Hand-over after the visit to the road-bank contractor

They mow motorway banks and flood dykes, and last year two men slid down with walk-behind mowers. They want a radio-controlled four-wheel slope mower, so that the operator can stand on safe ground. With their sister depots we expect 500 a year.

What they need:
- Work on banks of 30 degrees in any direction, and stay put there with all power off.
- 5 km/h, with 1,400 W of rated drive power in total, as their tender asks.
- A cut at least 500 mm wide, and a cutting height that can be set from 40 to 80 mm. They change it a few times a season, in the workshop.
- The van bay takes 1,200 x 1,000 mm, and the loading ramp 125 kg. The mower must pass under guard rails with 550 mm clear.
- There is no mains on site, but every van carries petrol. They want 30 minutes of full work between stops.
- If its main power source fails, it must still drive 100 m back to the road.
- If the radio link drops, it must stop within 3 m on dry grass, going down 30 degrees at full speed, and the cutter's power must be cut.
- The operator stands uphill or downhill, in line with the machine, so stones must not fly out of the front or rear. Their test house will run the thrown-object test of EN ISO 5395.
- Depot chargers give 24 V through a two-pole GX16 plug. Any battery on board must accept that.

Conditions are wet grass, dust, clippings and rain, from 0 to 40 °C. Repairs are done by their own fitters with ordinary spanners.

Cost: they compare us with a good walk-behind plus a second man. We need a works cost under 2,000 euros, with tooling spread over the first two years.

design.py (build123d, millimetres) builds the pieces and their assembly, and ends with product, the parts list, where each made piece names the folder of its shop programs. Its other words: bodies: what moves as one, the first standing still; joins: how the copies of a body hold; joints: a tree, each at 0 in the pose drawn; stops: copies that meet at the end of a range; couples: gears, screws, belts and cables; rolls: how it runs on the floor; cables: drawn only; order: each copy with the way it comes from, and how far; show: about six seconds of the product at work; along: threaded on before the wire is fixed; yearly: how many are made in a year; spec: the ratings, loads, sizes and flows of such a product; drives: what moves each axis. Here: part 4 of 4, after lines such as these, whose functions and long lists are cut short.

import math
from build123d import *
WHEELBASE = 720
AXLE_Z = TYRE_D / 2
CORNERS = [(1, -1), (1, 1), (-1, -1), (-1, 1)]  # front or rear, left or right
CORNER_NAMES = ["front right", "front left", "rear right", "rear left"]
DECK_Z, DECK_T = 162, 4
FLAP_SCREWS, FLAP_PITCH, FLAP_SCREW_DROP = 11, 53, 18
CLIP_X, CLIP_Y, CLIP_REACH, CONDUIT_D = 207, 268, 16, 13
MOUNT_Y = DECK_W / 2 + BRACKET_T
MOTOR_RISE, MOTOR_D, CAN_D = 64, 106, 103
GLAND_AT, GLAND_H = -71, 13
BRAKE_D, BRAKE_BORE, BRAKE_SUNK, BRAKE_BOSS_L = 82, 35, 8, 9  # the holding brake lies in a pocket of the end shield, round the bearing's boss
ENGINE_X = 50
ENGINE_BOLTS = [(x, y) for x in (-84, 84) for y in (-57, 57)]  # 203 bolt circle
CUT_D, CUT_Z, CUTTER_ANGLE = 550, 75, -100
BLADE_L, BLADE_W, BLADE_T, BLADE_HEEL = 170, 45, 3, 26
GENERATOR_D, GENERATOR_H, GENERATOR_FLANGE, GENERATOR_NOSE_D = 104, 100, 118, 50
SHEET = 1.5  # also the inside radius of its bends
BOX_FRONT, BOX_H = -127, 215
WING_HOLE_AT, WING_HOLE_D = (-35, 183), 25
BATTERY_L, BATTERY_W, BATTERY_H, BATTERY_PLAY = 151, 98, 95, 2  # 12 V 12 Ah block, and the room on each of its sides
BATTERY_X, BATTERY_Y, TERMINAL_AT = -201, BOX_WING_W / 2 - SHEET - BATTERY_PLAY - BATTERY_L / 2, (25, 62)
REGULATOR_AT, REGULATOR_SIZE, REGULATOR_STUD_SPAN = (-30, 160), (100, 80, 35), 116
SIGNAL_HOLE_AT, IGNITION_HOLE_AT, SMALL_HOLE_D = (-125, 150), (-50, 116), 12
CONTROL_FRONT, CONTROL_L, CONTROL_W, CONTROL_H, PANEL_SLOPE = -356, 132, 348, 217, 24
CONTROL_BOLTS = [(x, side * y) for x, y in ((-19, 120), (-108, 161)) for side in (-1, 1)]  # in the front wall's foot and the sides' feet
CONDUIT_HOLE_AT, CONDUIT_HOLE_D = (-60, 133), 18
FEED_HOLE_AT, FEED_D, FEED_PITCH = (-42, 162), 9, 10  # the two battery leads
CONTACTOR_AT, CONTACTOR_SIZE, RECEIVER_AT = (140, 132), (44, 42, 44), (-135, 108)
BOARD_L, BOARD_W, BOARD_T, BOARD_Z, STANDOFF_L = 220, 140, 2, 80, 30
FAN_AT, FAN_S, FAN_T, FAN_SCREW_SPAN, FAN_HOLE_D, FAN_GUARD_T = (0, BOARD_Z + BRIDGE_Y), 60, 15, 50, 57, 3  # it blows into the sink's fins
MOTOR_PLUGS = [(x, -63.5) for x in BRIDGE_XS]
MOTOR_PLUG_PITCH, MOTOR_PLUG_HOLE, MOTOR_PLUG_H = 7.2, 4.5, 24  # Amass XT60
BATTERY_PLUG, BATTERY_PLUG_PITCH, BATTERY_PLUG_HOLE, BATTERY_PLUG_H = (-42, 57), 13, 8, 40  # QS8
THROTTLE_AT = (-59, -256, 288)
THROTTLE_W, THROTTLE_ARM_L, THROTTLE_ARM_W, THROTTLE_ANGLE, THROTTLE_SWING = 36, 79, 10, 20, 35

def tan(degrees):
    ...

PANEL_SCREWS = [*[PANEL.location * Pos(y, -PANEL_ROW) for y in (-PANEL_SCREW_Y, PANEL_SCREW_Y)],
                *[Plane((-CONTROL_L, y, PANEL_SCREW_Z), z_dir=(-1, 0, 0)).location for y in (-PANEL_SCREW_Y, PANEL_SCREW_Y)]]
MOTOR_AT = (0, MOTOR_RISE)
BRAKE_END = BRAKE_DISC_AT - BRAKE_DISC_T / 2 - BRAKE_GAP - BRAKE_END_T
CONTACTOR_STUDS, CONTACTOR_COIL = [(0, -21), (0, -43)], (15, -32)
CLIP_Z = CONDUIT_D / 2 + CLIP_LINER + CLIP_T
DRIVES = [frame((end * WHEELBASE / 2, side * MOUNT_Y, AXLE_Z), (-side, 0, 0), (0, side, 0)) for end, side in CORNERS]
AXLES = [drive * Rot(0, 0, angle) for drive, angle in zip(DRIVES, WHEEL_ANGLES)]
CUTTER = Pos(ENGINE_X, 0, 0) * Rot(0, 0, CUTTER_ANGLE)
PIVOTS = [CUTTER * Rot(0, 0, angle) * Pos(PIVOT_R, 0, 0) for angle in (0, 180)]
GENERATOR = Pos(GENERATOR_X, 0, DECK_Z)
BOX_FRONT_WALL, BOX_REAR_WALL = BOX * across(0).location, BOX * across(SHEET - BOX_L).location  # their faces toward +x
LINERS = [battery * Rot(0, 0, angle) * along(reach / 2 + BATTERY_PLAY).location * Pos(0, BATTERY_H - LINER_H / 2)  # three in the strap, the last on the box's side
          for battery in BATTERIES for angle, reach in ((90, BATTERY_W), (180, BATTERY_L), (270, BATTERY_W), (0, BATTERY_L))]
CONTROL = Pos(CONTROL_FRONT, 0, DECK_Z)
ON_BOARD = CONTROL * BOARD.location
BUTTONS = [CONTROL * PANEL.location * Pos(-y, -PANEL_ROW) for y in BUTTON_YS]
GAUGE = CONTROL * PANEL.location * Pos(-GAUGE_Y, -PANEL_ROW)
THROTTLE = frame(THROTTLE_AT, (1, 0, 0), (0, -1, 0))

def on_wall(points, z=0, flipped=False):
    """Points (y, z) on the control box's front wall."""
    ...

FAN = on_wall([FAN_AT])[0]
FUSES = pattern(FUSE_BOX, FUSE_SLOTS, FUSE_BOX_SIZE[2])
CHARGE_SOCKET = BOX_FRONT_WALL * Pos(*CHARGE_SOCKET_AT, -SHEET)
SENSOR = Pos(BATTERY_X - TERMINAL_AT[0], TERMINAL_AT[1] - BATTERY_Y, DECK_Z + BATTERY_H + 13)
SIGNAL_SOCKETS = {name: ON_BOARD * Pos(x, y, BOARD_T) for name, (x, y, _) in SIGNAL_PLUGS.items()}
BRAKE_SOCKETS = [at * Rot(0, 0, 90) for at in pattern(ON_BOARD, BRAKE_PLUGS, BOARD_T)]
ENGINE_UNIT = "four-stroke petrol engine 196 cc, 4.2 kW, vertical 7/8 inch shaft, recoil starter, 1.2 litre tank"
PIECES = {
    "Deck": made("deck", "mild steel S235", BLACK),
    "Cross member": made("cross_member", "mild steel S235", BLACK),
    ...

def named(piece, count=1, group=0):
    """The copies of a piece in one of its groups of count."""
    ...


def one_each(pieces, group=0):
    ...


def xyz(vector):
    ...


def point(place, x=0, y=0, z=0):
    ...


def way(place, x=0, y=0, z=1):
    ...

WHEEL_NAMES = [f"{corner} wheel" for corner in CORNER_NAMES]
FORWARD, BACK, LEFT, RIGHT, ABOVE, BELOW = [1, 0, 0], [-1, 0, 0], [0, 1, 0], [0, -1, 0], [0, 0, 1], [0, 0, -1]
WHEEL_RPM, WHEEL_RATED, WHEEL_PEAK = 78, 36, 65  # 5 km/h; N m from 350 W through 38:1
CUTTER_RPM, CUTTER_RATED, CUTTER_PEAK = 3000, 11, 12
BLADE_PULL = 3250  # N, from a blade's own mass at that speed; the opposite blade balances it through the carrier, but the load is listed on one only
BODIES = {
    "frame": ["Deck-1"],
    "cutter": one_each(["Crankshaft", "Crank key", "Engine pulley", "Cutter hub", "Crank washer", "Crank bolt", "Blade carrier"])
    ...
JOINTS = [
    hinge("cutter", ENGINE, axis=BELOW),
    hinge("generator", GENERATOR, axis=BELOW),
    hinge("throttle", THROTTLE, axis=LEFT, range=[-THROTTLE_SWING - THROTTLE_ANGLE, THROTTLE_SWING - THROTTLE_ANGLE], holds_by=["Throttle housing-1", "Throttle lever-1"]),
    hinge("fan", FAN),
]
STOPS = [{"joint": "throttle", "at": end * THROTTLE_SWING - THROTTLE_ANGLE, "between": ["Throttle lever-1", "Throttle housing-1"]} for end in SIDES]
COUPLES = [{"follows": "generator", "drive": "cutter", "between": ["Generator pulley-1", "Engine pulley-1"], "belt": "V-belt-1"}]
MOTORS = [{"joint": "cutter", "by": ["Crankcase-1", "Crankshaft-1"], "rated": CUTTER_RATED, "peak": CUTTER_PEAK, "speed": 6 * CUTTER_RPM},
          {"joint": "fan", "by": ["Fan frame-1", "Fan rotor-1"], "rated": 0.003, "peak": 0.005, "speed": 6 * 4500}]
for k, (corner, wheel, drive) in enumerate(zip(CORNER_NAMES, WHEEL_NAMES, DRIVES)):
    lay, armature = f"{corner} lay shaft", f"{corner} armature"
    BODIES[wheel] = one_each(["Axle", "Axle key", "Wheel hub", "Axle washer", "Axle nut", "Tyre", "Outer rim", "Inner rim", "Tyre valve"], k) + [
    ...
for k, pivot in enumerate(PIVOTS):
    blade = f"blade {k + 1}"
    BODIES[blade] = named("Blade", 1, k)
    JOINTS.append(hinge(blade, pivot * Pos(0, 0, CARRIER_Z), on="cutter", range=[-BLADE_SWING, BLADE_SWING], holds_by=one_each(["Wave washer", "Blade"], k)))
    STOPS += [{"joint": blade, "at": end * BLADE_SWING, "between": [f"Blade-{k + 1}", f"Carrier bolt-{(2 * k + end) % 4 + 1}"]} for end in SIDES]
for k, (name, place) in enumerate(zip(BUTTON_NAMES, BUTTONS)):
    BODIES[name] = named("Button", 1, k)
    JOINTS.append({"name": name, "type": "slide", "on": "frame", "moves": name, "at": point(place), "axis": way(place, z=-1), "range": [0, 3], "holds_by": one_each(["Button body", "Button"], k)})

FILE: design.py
JOINS = [
    *[[member, "Deck-1", "weld"] for member in named("Cross member", 2) + named("Engine beam") + named("Engine bearer", 2) + named("Deflector")],  # MIG fillets in a jig: stitched along the top, unbroken down the skirts
    *[[bearer, end, "weld"] for bearer in named("Engine bearer", 2) for end in ("Cross member-1", "Engine beam-1")],
    ["Box rear-1", "Box front-1", "weld"],
    ["Battery gauge-1", "Control panel-1", "snap"],
    ["Receiver-1", "Control box-1", "glue"],  # a double-sided foam pad
    ["Feed grommet-1", "Control box-1", "press"], ["Feed grommet-2", "Box front-1", "press"],
    *[[f"Cable tie-{n}", f"Feed grommet-{n}", "tie"] for n in (1, 2)],
    ["Socket cap-1", "Charging socket-1", "press"],
    *[[f"Terminal boot-{k + 1}", f"Battery-{k // 2 + 1}", "press"] for k in range(4)],
    # Clinch nuts and studs lock by the sheet that flows into their groove; they are drawn size on size
    *[[nut, "Deck-1", "press"] for nut in named("Deck nut", 6)],
    *[[nut, f"Engine bearer-{k + 1}", "press"] for k in range(2) for nut in named("Guard nut", 3, k)],
    *[[insert, "Box rear-1", "press"] for insert in named("Wall stud", 4) + named("Foot nut", 2)],
    ["Generator stator-1", "Generator case-1", "press"],
    *[[f"Battery pad-{n}", f"Battery clamp-{n}", "glue"] for n in (1, 2)],
    *[[liner, "Box front-1" if k % 4 == 3 else f"Battery clamp-{k // 4 + 1}", "glue"] for k, liner in enumerate(named("Battery liner", 8))],
    *[[nut, "Box front-1", "press"] for nut in named("Lid nut", 4)],
    *[[insert, "Control box-1", "press"] for insert in named("Floor nut", 4) + named("Panel nut", 4) + named("Contactor stud")],
    *[[plug, "Controller board-1", "solder"] for plug in named("Motor plug", 4) + named("Brake plug", 4) + one_each(["Battery plug", "Coil plug", "Ignition plug", "Fan plug", "Panel plug", "Receiver plug"])],
    *[[fuse, "Fuse box-1", "press"] for fuse in one_each(["Main fuse", "Generator fuse", "Charger fuse", "Control fuse"])],
]


# ======== Order of assembly

def put(names, side=None, travel=30, **more):
    names = [names] if isinstance(names, str) else names
    return {"put": names, **({"from": side, "travel": travel} if side else {}), **more}


def group(name, steps, side, travel):
    return [{"group": name, "steps": steps}, put(f"@{name}", side, travel)]


def past_flange(names, first, y):
    """Into the control box from behind, round the flange of the side at y."""
    return put(names, path=[xyz(first), [0, -math.copysign(50, y), 0], [-150, 0, 0]])


def drive_steps(k):
    """The gearmotor goes onto its bracket, the bracket onto the skirt."""
    out, inward = way(DRIVES[k]), way(DRIVES[k], z=-1)
    unit = one_each(["Gear case", "Gear cover", "Motor can", "Brush cap", "Armature", "Lay shaft", "Axle", "Axle bearing", "Axle seal"], k) + named("Small bearing", 3, k) + named("Lay bearing", 2, k)
    unit += one_each(["Brake body", "Brake disc"], k) + named("Brake screw", 3, k)
    steps = [put(named("Height bracket", 1, k)), put(unit, out, 100), put(named("Lower case bolt", 2, k) + named("Upper case bolt", 2, k), out, 70), put(named("Case nut", 2, k), inward, 16)]
    return [*group(f"{CORNER_NAMES[k]} drive", steps, out, 100), put(named("Height screw", 6, k), inward, 16)]


def liner_steps(*numbers):
    return [put(f"Battery liner-{n}", way(LINERS[n - 1]), 10) for n in numbers]


def wheel_steps(k):
    out, inward = way(DRIVES[k]), way(DRIVES[k], z=-1)
    steps = [put(one_each(["Tyre", "Outer rim", "Inner rim", "Tyre valve"], k)), put(named("Rim bolt", 4, k), out, 50), put(named("Rim nut", 4, k), inward, 50)]
    return [put(named("Axle key", 1, k), way(AXLES[k], 1, 0, 0), 10), put(named("Wheel hub", 1, k), out, 70), put(named("Axle washer", 1, k), out, 25), put(named("Axle nut", 1, k), out, 25),
            *group(WHEEL_NAMES[k], steps, out, 100), put(named("Spring washer", 4, k), out, 50), put(named("Wheel bolt", 4, k), out, 60)]


SLOPE_OUT, SLOPE_IN = way(GAUGE), way(GAUGE, z=-1)
ENGINE_PARTS = one_each([piece for piece, entry in PIECES.items() if entry.get("bought") == ENGINE_UNIT]) + named("Muffler screw", 5)[1:]
GENERATOR_PARTS = one_each(["Generator case", "Generator stator", "Generator cap", "Generator rotor"]) + named("Generator bearing", 2) + named("Generator tie screw", 4)

BATTERY_BOX_STEPS = [
    put("Box front-1"), put("Box rear-1", BACK, 20),
    put(named("Lid nut", 2, 0), LEFT, 10), put(named("Lid nut", 2, 1), RIGHT, 10), put(named("Foot nut", 2), path=[[0, 0, 6], [30, 0, 0], [0, 0, 220]]), *liner_steps(4, 8),
    put(named("Wall stud", 4), BACK, 15), put(["Regulator-1", "Fuse box-1"], FORWARD, 20), put(named("Wall nut", 4), FORWARD, 15),
    put(one_each(["Main fuse", "Generator fuse", "Charger fuse", "Control fuse"]), FORWARD, 25),
    put("Charging socket-1", BACK, 20), put("Socket nut-1", FORWARD, 15), put("Socket cap-1", FORWARD, 15),
    put("Blind grommet-1", RIGHT, 10), put("Feed grommet-2", RIGHT, 15), put("Small grommet-2", BACK, 10), put("Small grommet-3", FORWARD, 10),
]
BOARD_STEPS = [
    put("Controller board-1"), put(named("Motor plug", 4) + named("Brake plug", 4) + one_each(["Battery plug", "Coil plug", "Ignition plug", "Fan plug", "Panel plug", "Receiver plug"]), BACK, 10),
    put("Thermal pad-1", FORWARD, 10), put("Heat sink-1", FORWARD, 10), put(named("Sink screw", 4), BACK, 30),
]
CONTROL_BOX_STEPS = [
    put("Control box-1"), put(named("Floor nut", 2), ABOVE, 10), *[past_flange([f"Floor nut-{k + 1}"], [0, 0, 6], CONTROL_BOLTS[k][1]) for k in (2, 3)],
    *[past_flange([f"Panel nut-{k + 1}"], [6 * v for v in way(CONTROL * at, z=-1)], point(at)[1]) for k, at in enumerate(PANEL_SCREWS)],
    put("Contactor stud-1", FORWARD, 15), put(named("Standoff", 6), BACK, 130), put(named("Standoff screw", 6), FORWARD, 15),
    past_flange(["Contactor-1"], [-20, 0, 0], CONTACTOR_AT[0]), put("Contactor nut-1", BACK, 15), past_flange(["Receiver-1"], [-20, 0, 0], RECEIVER_AT[0]),
    put(["Fan frame-1", "Fan rotor-1"], BACK, 130), put("Fan guard-1", FORWARD, 10), put(named("Fan screw", 4), FORWARD, 30), put(named("Fan nut", 4), BACK, 130),
    *group("controller", BOARD_STEPS, BACK, 130), put(named("Board screw", 6), BACK, 10),
    put("Conduit grommet-1", RIGHT, 10), put(["Conduit grommet-2", "Feed grommet-1"], LEFT, 15), put("Small grommet-1", FORWARD, 10),
]
PANEL_STEPS = [
    put("Control panel-1"), put(["Button body-1", "Button-1"], SLOPE_OUT, 45), put(["Button body-2", "Button-2"], SLOPE_OUT, 45), put(named("Button nut", 2), SLOPE_IN, 40),
    put(["Battery gauge-1", "Gauge display-1"], SLOPE_OUT, 20),
]
THROTTLE_STEPS = [put("Throttle bracket-1"), put(one_each(["Throttle housing", "Throttle lever", "Throttle grip"]), RIGHT, 20), put(named("Throttle screw", 2), LEFT, 20)]
TENSIONER_STEPS = [put("Belt tensioner-1"), put("Tension screw-1", FORWARD, 85), put("Tension nut-1", BACK, 85), put("Tension nut-2", BACK, 40)]
CARRIER_STEPS = [put("Blade carrier-1"), put(named("Blade", 2), BELOW, 20), put(named("Wave washer", 2), BELOW, 20), put(named("Pivot bolt", 2), BELOW, 35), put(named("Pivot nut", 2), ABOVE, 20)]

ORDER = [
    put("Deck-1"), put(named("Cross member", 2) + named("Engine beam"), BELOW, 110), put("Deflector-1", RIGHT, 30), put(named("Deck nut", 6), BELOW, 10),
    *[step for k in range(2) for step in group(f"bearer {k + 1}", [put(named("Engine bearer", 1, k)), put(named("Guard nut", 3, k), ABOVE, 10)], BELOW, 110)],
    *[step for k in range(4) for step in drive_steps(k)],
    *group("throttle control", THROTTLE_STEPS, ABOVE, 30), put(named("Bracket screw", 2), ABOVE, 20),
    put(ENGINE_PARTS, ABOVE, 70), put(named("Engine bolt", 4), BELOW, 45),
    *[put(f"Engine nut-{k + 1}", path=[[0, 0, 16], [0, math.copysign(160, y), 0], [0, 0, 300]]) for k, (_, y) in enumerate(ENGINE_BOLTS)],
    {"group": "tensioner", "steps": TENSIONER_STEPS}, put("@tensioner", path=[[30, 0, 0], [0, 0, -110]]), put("Tension nut-3", path=[[-30, 0, 0], [0, 0, -110]]),
    put(GENERATOR_PARTS, ABOVE, 30), put(named("Generator bolt", 4), BELOW, 40), put(named("Generator nut", 4), ABOVE, 105),
    put("Crank key-1", way(CUTTER, 1, 0, 0), 10), put("Engine pulley-1", BELOW, 50),
    put("Generator key-1", FORWARD, 10), put("Generator pulley-1", BELOW, 20), put("Pulley washer-1", BELOW, 15), put("Pulley screw-1", BELOW, 25),
    put("Cutter hub-1", BELOW, 50), put("Crank washer-1", BELOW, 20), put("Crank bolt-1", BELOW, 50),
    put("V-belt-1", in_place="wound"),  # laid on slack; the rear tension nut then draws the generator back, and the other nuts are tightened
    *group("cutter bar", CARRIER_STEPS, BELOW, 50), put(named("Carrier bolt", 4), BELOW, 30),
    put("Belt guard-1", path=[[0, 0, -9], [-650, 0, 0]]), put(named("Guard screw", 6), BELOW, 15),
    put(named("Battery", 2), ABOVE, 30), put(named("Terminal boot", 4), ABOVE, 15), put("Battery sensor-1", ABOVE, 15),
    *[step for n in (1, 2) for step in group(f"battery strap {n}", [put(f"Battery clamp-{n}"), put(f"Battery pad-{n}", BELOW, 100), *liner_steps(*range(4 * n - 3, 4 * n))], ABOVE, 110)], put(named("Clamp screw", 4), ABOVE, 15),
    *group("battery box", BATTERY_BOX_STEPS, ABOVE, 300), put(named("Box washer", 4), ABOVE, 10), put(named("Box bolt", 4), ABOVE, 240), put(named("Box nut", 4), BELOW, 20),
    put(named("Foot screw", 2), BELOW, 15),
    *group("control box", CONTROL_BOX_STEPS, BACK, 150), put(named("Floor screw", 4), BELOW, 15),
    *[put(one_each(["Conduit clip", "Clip liner"], k), ABOVE, 20) for k in range(4)], put(named("Clip screw", 4), ABOVE, 20), put(named("Clip nut", 4), BELOW, 15),
    put(named("Cable tie", 2), in_place="tied"),
    *group("panel", PANEL_STEPS, ABOVE, 220), put(named("Panel screw", 2, 0), SLOPE_OUT, 15), put(named("Panel screw", 2, 1), BACK, 15),
    put("Box lid-1", ABOVE, 30), put(named("Lid screw", 2, 0), RIGHT, 15), put(named("Lid screw", 2, 1), LEFT, 15),
    *[step for k, out in enumerate((FORWARD, BACK)) for step in (put(named("Flap", 1, k), out, 10), put(named("Flap strip", 1, k), out, 10), put(named("Flap screw", FLAP_SCREWS, k), out, 25))],
    put(named("Flap nut", FLAP_SCREWS, 0), BACK, 15), put(named("Flap nut", FLAP_SCREWS, 1), FORWARD, 15),
    *[step for k in range(4) for step in wheel_steps(k)],
]


# ======== Wiring

def cable(d, corners, finish="black rubber", bend=3.2):
    """A cable on the frame that follows straight legs, bent at so many diameters round each corner."""
    points = [Vector(corner) for corner in corners]
    legs = [(b - a).normalized() for a, b in zip(points, points[1:])]
    through = [(points[0], legs[0])]
    for corner, before, after in zip(points[1:-1], legs, legs[1:]):
        reach = bend * d * tan(before.get_angle(after) / 2)
        middle = corner + (after - before).normalized() * (math.hypot(reach, bend * d) - bend * d)
        through += [(corner - before * reach, before), (middle, (before + after).normalized()), (corner + after * reach, after)]
    return {"d": d, "finish": finish, "through": [["frame", xyz(at), xyz(heading)] for at, heading in [*through, (points[-1], legs[-1])]]}


def plugged(place, height, rise, x=0):
    """The end of a lead in a plug on the board, and its first corner."""
    return [point(place, x, 0, height), point(place, x, 0, height + rise)]


def terminal(side, x, rise):
    """The end of a lead on a battery's terminal, and its first corner."""
    return [(BATTERY_X + x * TERMINAL_AT[0], side * (BATTERY_Y - TERMINAL_AT[1]), DECK_Z + BATTERY_H + 6 + h) for h in (0, rise)]


def fused(slot, row, rise):
    """The end of a lead above or below a fuse, and its first corner."""
    return [point(FUSES[slot], 0, 20 * row, h) for h in (0, rise)]


def motor_leads(side):
    """The conduit leaves the box on the slant and lies loose over the rear motor, whose leads come out of its slit."""
    front, rear = (ON_BOARD * Pos(*MOTOR_PLUGS[CORNERS.index((end, side))], BOARD_T) for end in (1, -1))
    front_brake, rear_brake = (BRAKE_SOCKETS[CORNERS.index((end, side))] for end in (1, -1))
    gland_y, gland_z, low_z = side * (MOUNT_Y + GLAND_AT), AXLE_Z + MOTOR_RISE + MOTOR_D / 2 + GLAND_H / 2 + 0.5, point(front)[2]
    run_y, run_z, axle = side * CLIP_Y, DECK_Z + CLIP_Z, WHEELBASE / 2
    hole = Vector(CONTROL_FRONT + CONDUIT_HOLE_AT[0], side * (CONTROL_W - SHEET) / 2, DECK_Z + CONDUIT_HOLE_AT[1])
    knee, crest = Vector(-391, side * 214, 309), Vector(-327, side * 241, 307)
    out = (knee - hole).normalized()
    mouth, beside = hole - out * CONDUIT_SPARE, Vector(out.Y, -out.X).normalized() * (side * (MOTOR_LEAD_D + 0.3) / 2)
    inside = lambda shift, length=20: [mouth + shift - out * length, mouth + shift]
    rear_lead = [hole + out * 28, Vector(-axle, side * 203, gland_z), Vector(-axle, gland_y - side * 7, gland_z)]
    nested, brake_z = (MOTOR_LEAD_D + BRAKE_LEAD_D) / 2 + 0.1, point(front_brake)[2]
    above = beside.cross(out).normalized() * (side * nested)
    return [
        cable(MOTOR_LEAD_D, [*plugged(front, MOTOR_PLUG_H, 22), (-446, side * 130, low_z), *inside(beside)]),
        cable(MOTOR_LEAD_D, [*plugged(rear, MOTOR_PLUG_H, 38), (-460, side * 130, low_z), *inside(-beside)]),
        cable(CONDUIT_D, [mouth, knee, crest, (-255, run_y, run_z), (258, run_y, run_z), (306, gland_y, gland_z), (axle - 7, gland_y, gland_z)], "#17171a plastic"),
        cable(MOTOR_LEAD_D, rear_lead),
        # The brakes' leads lie above and below the motors' in the conduit, and go in by the same glands
        cable(BRAKE_LEAD_D, [*plugged(front_brake, 10, 22), (-434, side * 150, brake_z), *inside(-above, 12)]),
        cable(BRAKE_LEAD_D, [*plugged(rear_brake, 10, 60), (-472, side * 130, brake_z), *inside(above, 34)]),
        cable(BRAKE_LEAD_D, [corner - Vector(0, 0, nested) for corner in rear_lead]),
    ]


def brake_tail(drive):
    # The brake's own lead runs inside the can, between two magnets, to the gland
    motor, x, y, z = drive * Pos(*MOTOR_AT), 4.5, BRAKE_D / 2 - 1.5, GLAND_AT + 4.5
    return cable(BRAKE_LEAD_D, [point(motor, x, y, BRAKE_END), point(motor, x, y, z), point(motor, x, CAN_D / 2 - 3.3, z)])


PLUS, MINUS = "#b01818 rubber", "black rubber"
BOWDEN_D, BOWDEN_BEND = 5, 12  # the throttle's wire slides freely in bends of so many diameters
MOTOR_LEAD_D, CONDUIT_SPARE = 4.5, 60  # two such leads go side by side in the conduit's bore of 10
BRAKE_LEAD_D = 2.5  # two cores of 0.35 mm2
CONTACTOR, BATTERY_SOCKET = on_wall([CONTACTOR_AT])[0], ON_BOARD * Pos(*BATTERY_PLUG, BOARD_T)
FEED_X, FEED_Z, WING_X, WING_Z = CONTROL_FRONT + FEED_HOLE_AT[0], DECK_Z + FEED_HOLE_AT[1], BOX_FRONT + WING_HOLE_AT[0], DECK_Z + WING_HOLE_AT[1]
SIGNAL_Y, SIGNAL_Z, IGNITION_Y, IGNITION_Z = SIGNAL_HOLE_AT[0], DECK_Z + SIGNAL_HOLE_AT[1], IGNITION_HOLE_AT[0], DECK_Z + IGNITION_HOLE_AT[1]
REGULATOR, RECEIVER = BOX_REAR_WALL * Pos(*REGULATOR_AT), on_wall([RECEIVER_AT])[0]
POLE_Y, POLE_Z = BATTERY_Y - TERMINAL_AT[1], DECK_Z + BATTERY_H + 3
LOOP_Y, CABLE_Z, STUD_Z = 268, THROTTLE_AT[2] - 22, CONTACTOR_SIZE[2] + 9


def regulated(x, y, rise):
    """The end of a lead on the regulator, and its first corner."""
    return [point(REGULATOR, x, y, REGULATOR_SIZE[2] + h) for h in (0, rise)]


def feed_loop(shift):
    """A battery lead's free loop from box to box."""
    return [(WING_X + shift, LOOP_Y + shift, WING_Z), (FEED_X - shift, LOOP_Y + shift, FEED_Z)]


# Rails
#   24 V, 77 A rated and 141 A for seconds: two 12 V 12 Ah blocks in series > main fuse 100 A > contactor 150 A > battery plug (16 mm2 silicone leads, sleeved, out and back).
#     The board fills its capacitors through a resistor before it closes the contactor.
#   27.4 V, 36 A: generator (three phases) > regulator > generator fuse 50 A > the fuse box's common feed. The regulator reads the battery sensor and lowers its voltage
#     so that the batteries take 3.6 A at most, and less as they warm; the rest goes to the wheels. Mains charger, 3 A: socket > charger fuse 4 A > battery.
#   24 V control, 0.9 A: control fuse 3 A > power button > panel plug; it feeds the gauge, the fan, the board's 5 V regulator and the stop button.
#   12 V, 0.1 A: stop button > the board's regulator > gate drivers. 5 V, 0.2 A: microcontroller, current amplifiers and receiver.
# Drivers and inputs
#   Four wheel motors, 19 A rated and 35 A peak: one full bridge, shunt, 30 A fuse and changeover relay each > motor plug > two cores of 2.5 mm2; the front ones run in slit conduit.
#   Four holding brakes, 0.33 A each: the drives' rail behind the contactor > 3 A fuse on the board > brake plug > two cores of 0.35 mm2 beside the motor's lead; one transistor switches all four.
#   Braking: a relay at rest shorts its motor, and a brake without current is closed by its springs. Stop button, lost signal, power off or a blown main or control fuse thus all stop and hold the wheels.
#     With the sticks centred the bridges slow the mower, and the brakes then close; they lift again once the motors carry the load. The gearmotors have no encoder.
#   Stop button: opens the feed of the gate drivers, the contactor and with it the brakes, the four motor relays and the ignition relay, whose resting contact earths the magneto (ignition plug, two cores).
#   Receiver: 5 V, ground and three channels (drive, steer, engine stop) > receiver plug; lost signal drops the contactor, the brakes and all relays.
#   Fan: fan plug, two cores. Gauge: panel plug, two cores. Battery sensor: four cores to the regulator. A sensor on the board reads the transistors' temperature.
#   The microcontroller's program is left out, and a lead with several cores is drawn as one
#   At the lowest cut the motors stand 45 higher: conduits and battery leads ride up on the rear ones, and the conduits and their leads draw their spare length out of the control box.
CABLES = [
    *motor_leads(-1), *motor_leads(1), *[brake_tail(drive) for drive in DRIVES],
    cable(FEED_D, [*terminal(1, -1, 60), *terminal(-1, -1, 60)[::-1]], MINUS),
    cable(FEED_D, [*terminal(1, 1, 42), *fused(3, -1, 30)[::-1]], PLUS),
    cable(FEED_D, [*fused(3, 1, 143.5), *feed_loop(-FEED_PITCH / 2), (FEED_X + FEED_PITCH / 2, 133, FEED_Z), point(CONTACTOR, 0, CONTACTOR_STUDS[0][1] + 3, STUD_Z)], MINUS),
    cable(FEED_D, [*terminal(-1, 1, 48), (WING_X + FEED_PITCH / 2, -52, WING_Z), *feed_loop(FEED_PITCH / 2), (FEED_X - FEED_PITCH / 2, 140, FEED_Z), (-466, 92, 312),
                   *plugged(BATTERY_SOCKET, BATTERY_PLUG_H, 39, BATTERY_PLUG_PITCH / 2)[::-1]], MINUS),
    cable(FEED_D, [point(CONTACTOR, 3, CONTACTOR_STUDS[1][1], STUD_Z), (-461, 48, 234), *plugged(BATTERY_SOCKET, BATTERY_PLUG_H, 30, -BATTERY_PLUG_PITCH / 2)[::-1]], PLUS),
    cable(8, [point(GENERATOR, z=GENERATOR_H + 9), point(GENERATOR, z=GENERATOR_H + 37), *regulated(-8, -23, 30)[::-1]]),
    cable(5, [*regulated(40, 18, 26), *fused(2, 1, 28)[::-1]], PLUS),
    cable(5, [*regulated(-40, -22, 155), (-146, -POLE_Y, POLE_Z), (BATTERY_X + TERMINAL_AT[0] + 6, -POLE_Y, POLE_Z)], MINUS),
    cable(3, [point(SENSOR, -12, 0, 5), point(SENSOR, -40, 0, 5), *regulated(-48, -34, 18)[::-1]]),
    cable(3, [*[point(CHARGE_SOCKET, 0, 3.8, z) for z in (-12, -22)], (-146, 68, 290), (-285, 68, 290), *fused(1, 1, 16)[::-1]], PLUS),
    cable(3, [*[point(CHARGE_SOCKET, 0, -3.8, z) for z in (-12, -22)], (-146, 63, 284), (-275, 63, 284), *regulated(42, -30, 18)[::-1]], MINUS),
    cable(2.5, [*fused(0, 1, 18), (-286, 0, 356), (-280, SIGNAL_Y + 2, 330), (-305, SIGNAL_Y + 2, SIGNAL_Z), (-376, SIGNAL_Y + 2, SIGNAL_Z), (-382, -100, 330),
                point(BUTTONS[0], -5.5, 30, -34), point(BUTTONS[0], -5.5, 1.4, -34)], PLUS),
    cable(2.5, [point(BUTTONS[0], 5.5, 1.4, -34), point(BUTTONS[0], 5.5, 20, -34), (-392, -13, 326), (-416, -13, 324), *plugged(SIGNAL_SOCKETS["panel"], 10, 15, -3.75)[::-1]], PLUS),
    cable(3, [point(BUTTONS[1], 0, -1.4, -34), point(BUTTONS[1], 0, -20, -34), *plugged(SIGNAL_SOCKETS["panel"], 10, 27)[::-1]]),
    cable(3, [point(GAUGE, z=-13), point(GAUGE, z=-28), (-420, -45, 318), *plugged(SIGNAL_SOCKETS["panel"], 10, 19, 3.75)[::-1]]),
    cable(3, [*plugged(SIGNAL_SOCKETS["contactor"], 10, 25), *[point(CONTACTOR, *CONTACTOR_COIL, CONTACTOR_SIZE[2] + z) for z in (22, 8)]]),
    cable(3, [*plugged(SIGNAL_SOCKETS["ignition"], 10, 22), (-410, SIGNAL_Y - 2, SIGNAL_Z), (-141, SIGNAL_Y - 2, SIGNAL_Z), (-141, IGNITION_Y, SIGNAL_Z), (-141, IGNITION_Y, IGNITION_Z),
              (-100, IGNITION_Y, IGNITION_Z), (-50, -12, IGNITION_Z), (ENGINE_X - 73, -12, IGNITION_Z)]),
    cable(4, [*plugged(SIGNAL_SOCKETS["receiver"], 10, 16), *[point(RECEIVER, -17, 0, z) for z in (60, 8)]]),
    cable(2, [*plugged(SIGNAL_SOCKETS["fan"], 10, 10), (-411, -33, 321), (-367, -33, 321), point(FAN, 18, FAN_S / 2, FAN_T / 2)]),
    cable(1.2, [point(RECEIVER, -10, 13, 7), (-366.2, SIGNAL_Y, SIGNAL_Z + 2.8), (-347, SIGNAL_Y, SIGNAL_Z + 2.8), (-347, -CONTROL_W / 2 - 31, SIGNAL_Z + 2.8)]),  # the aerial's last quarter wave stands clear of the steel
    cable(BOWDEN_D, [point(THROTTLE, 50, -22, THROTTLE_W / 2), (22, -274, CABLE_Z), (103, -238, 193), (-83, -76, 197), (-65, 96, 256), (130, 96, 256), (190, 80, 256), (ENGINE_X + 170, 80, 256)],
          bend=BOWDEN_BEND),
]

product = {
    "name": "Radio-controlled four-wheel slope mower",
    "yearly": 500,
    "pieces": PIECES,
    "bodies": BODIES,
    "joins": JOINS,
    "joints": JOINTS,
    "stops": STOPS,
    "couples": COUPLES,
    "drives": MOTORS,
    "rolls": {"along": FORWARD, "wheels": [[wheel, f"Tyre-{k + 1}"] for k, wheel in enumerate(WHEEL_NAMES)]},  # it also steers, by driving its sides at different speeds
    "cables": CABLES,
    "order": ORDER,
    "show": [
        {"move": {"power button": 3, "throttle": THROTTLE_SWING - THROTTLE_ANGLE}, "seconds": 0.6},
        {"move": {"cutter": 720, "fan": 720, "throttle": 0}, "seconds": 0.8},
        {"move": {"roll": 900, "cutter": 3600, "fan": 3600}, "seconds": 2.2, "steady": True},
        {"move": {"roll": 0, "cutter": 6480, "fan": 6480}, "seconds": 2.2, "steady": True},
        {"move": {"throttle": -THROTTLE_SWING - THROTTLE_ANGLE, "stop button": 3, "cutter": 6840}, "seconds": 0.7},
    ],
    "spec": {
        "size": [1100, 890, None],
        "grams": 113000, "volts": 24, "watts": 1400,
        "loads": [{"joint": WHEEL_NAMES[0], "newton_metres": WHEEL_PEAK}, {"joint": "cutter", "newton_metres": CUTTER_PEAK},
                  {"on": "Blade-1", "newtons": BLADE_PULL, "way": way(PIVOTS[0], 1, 0, 0), "at": point(PIVOTS[0], BLADE_L / 2 - BLADE_HEEL, 0, CUT_Z + BLADE_T / 2)}],
    },
}
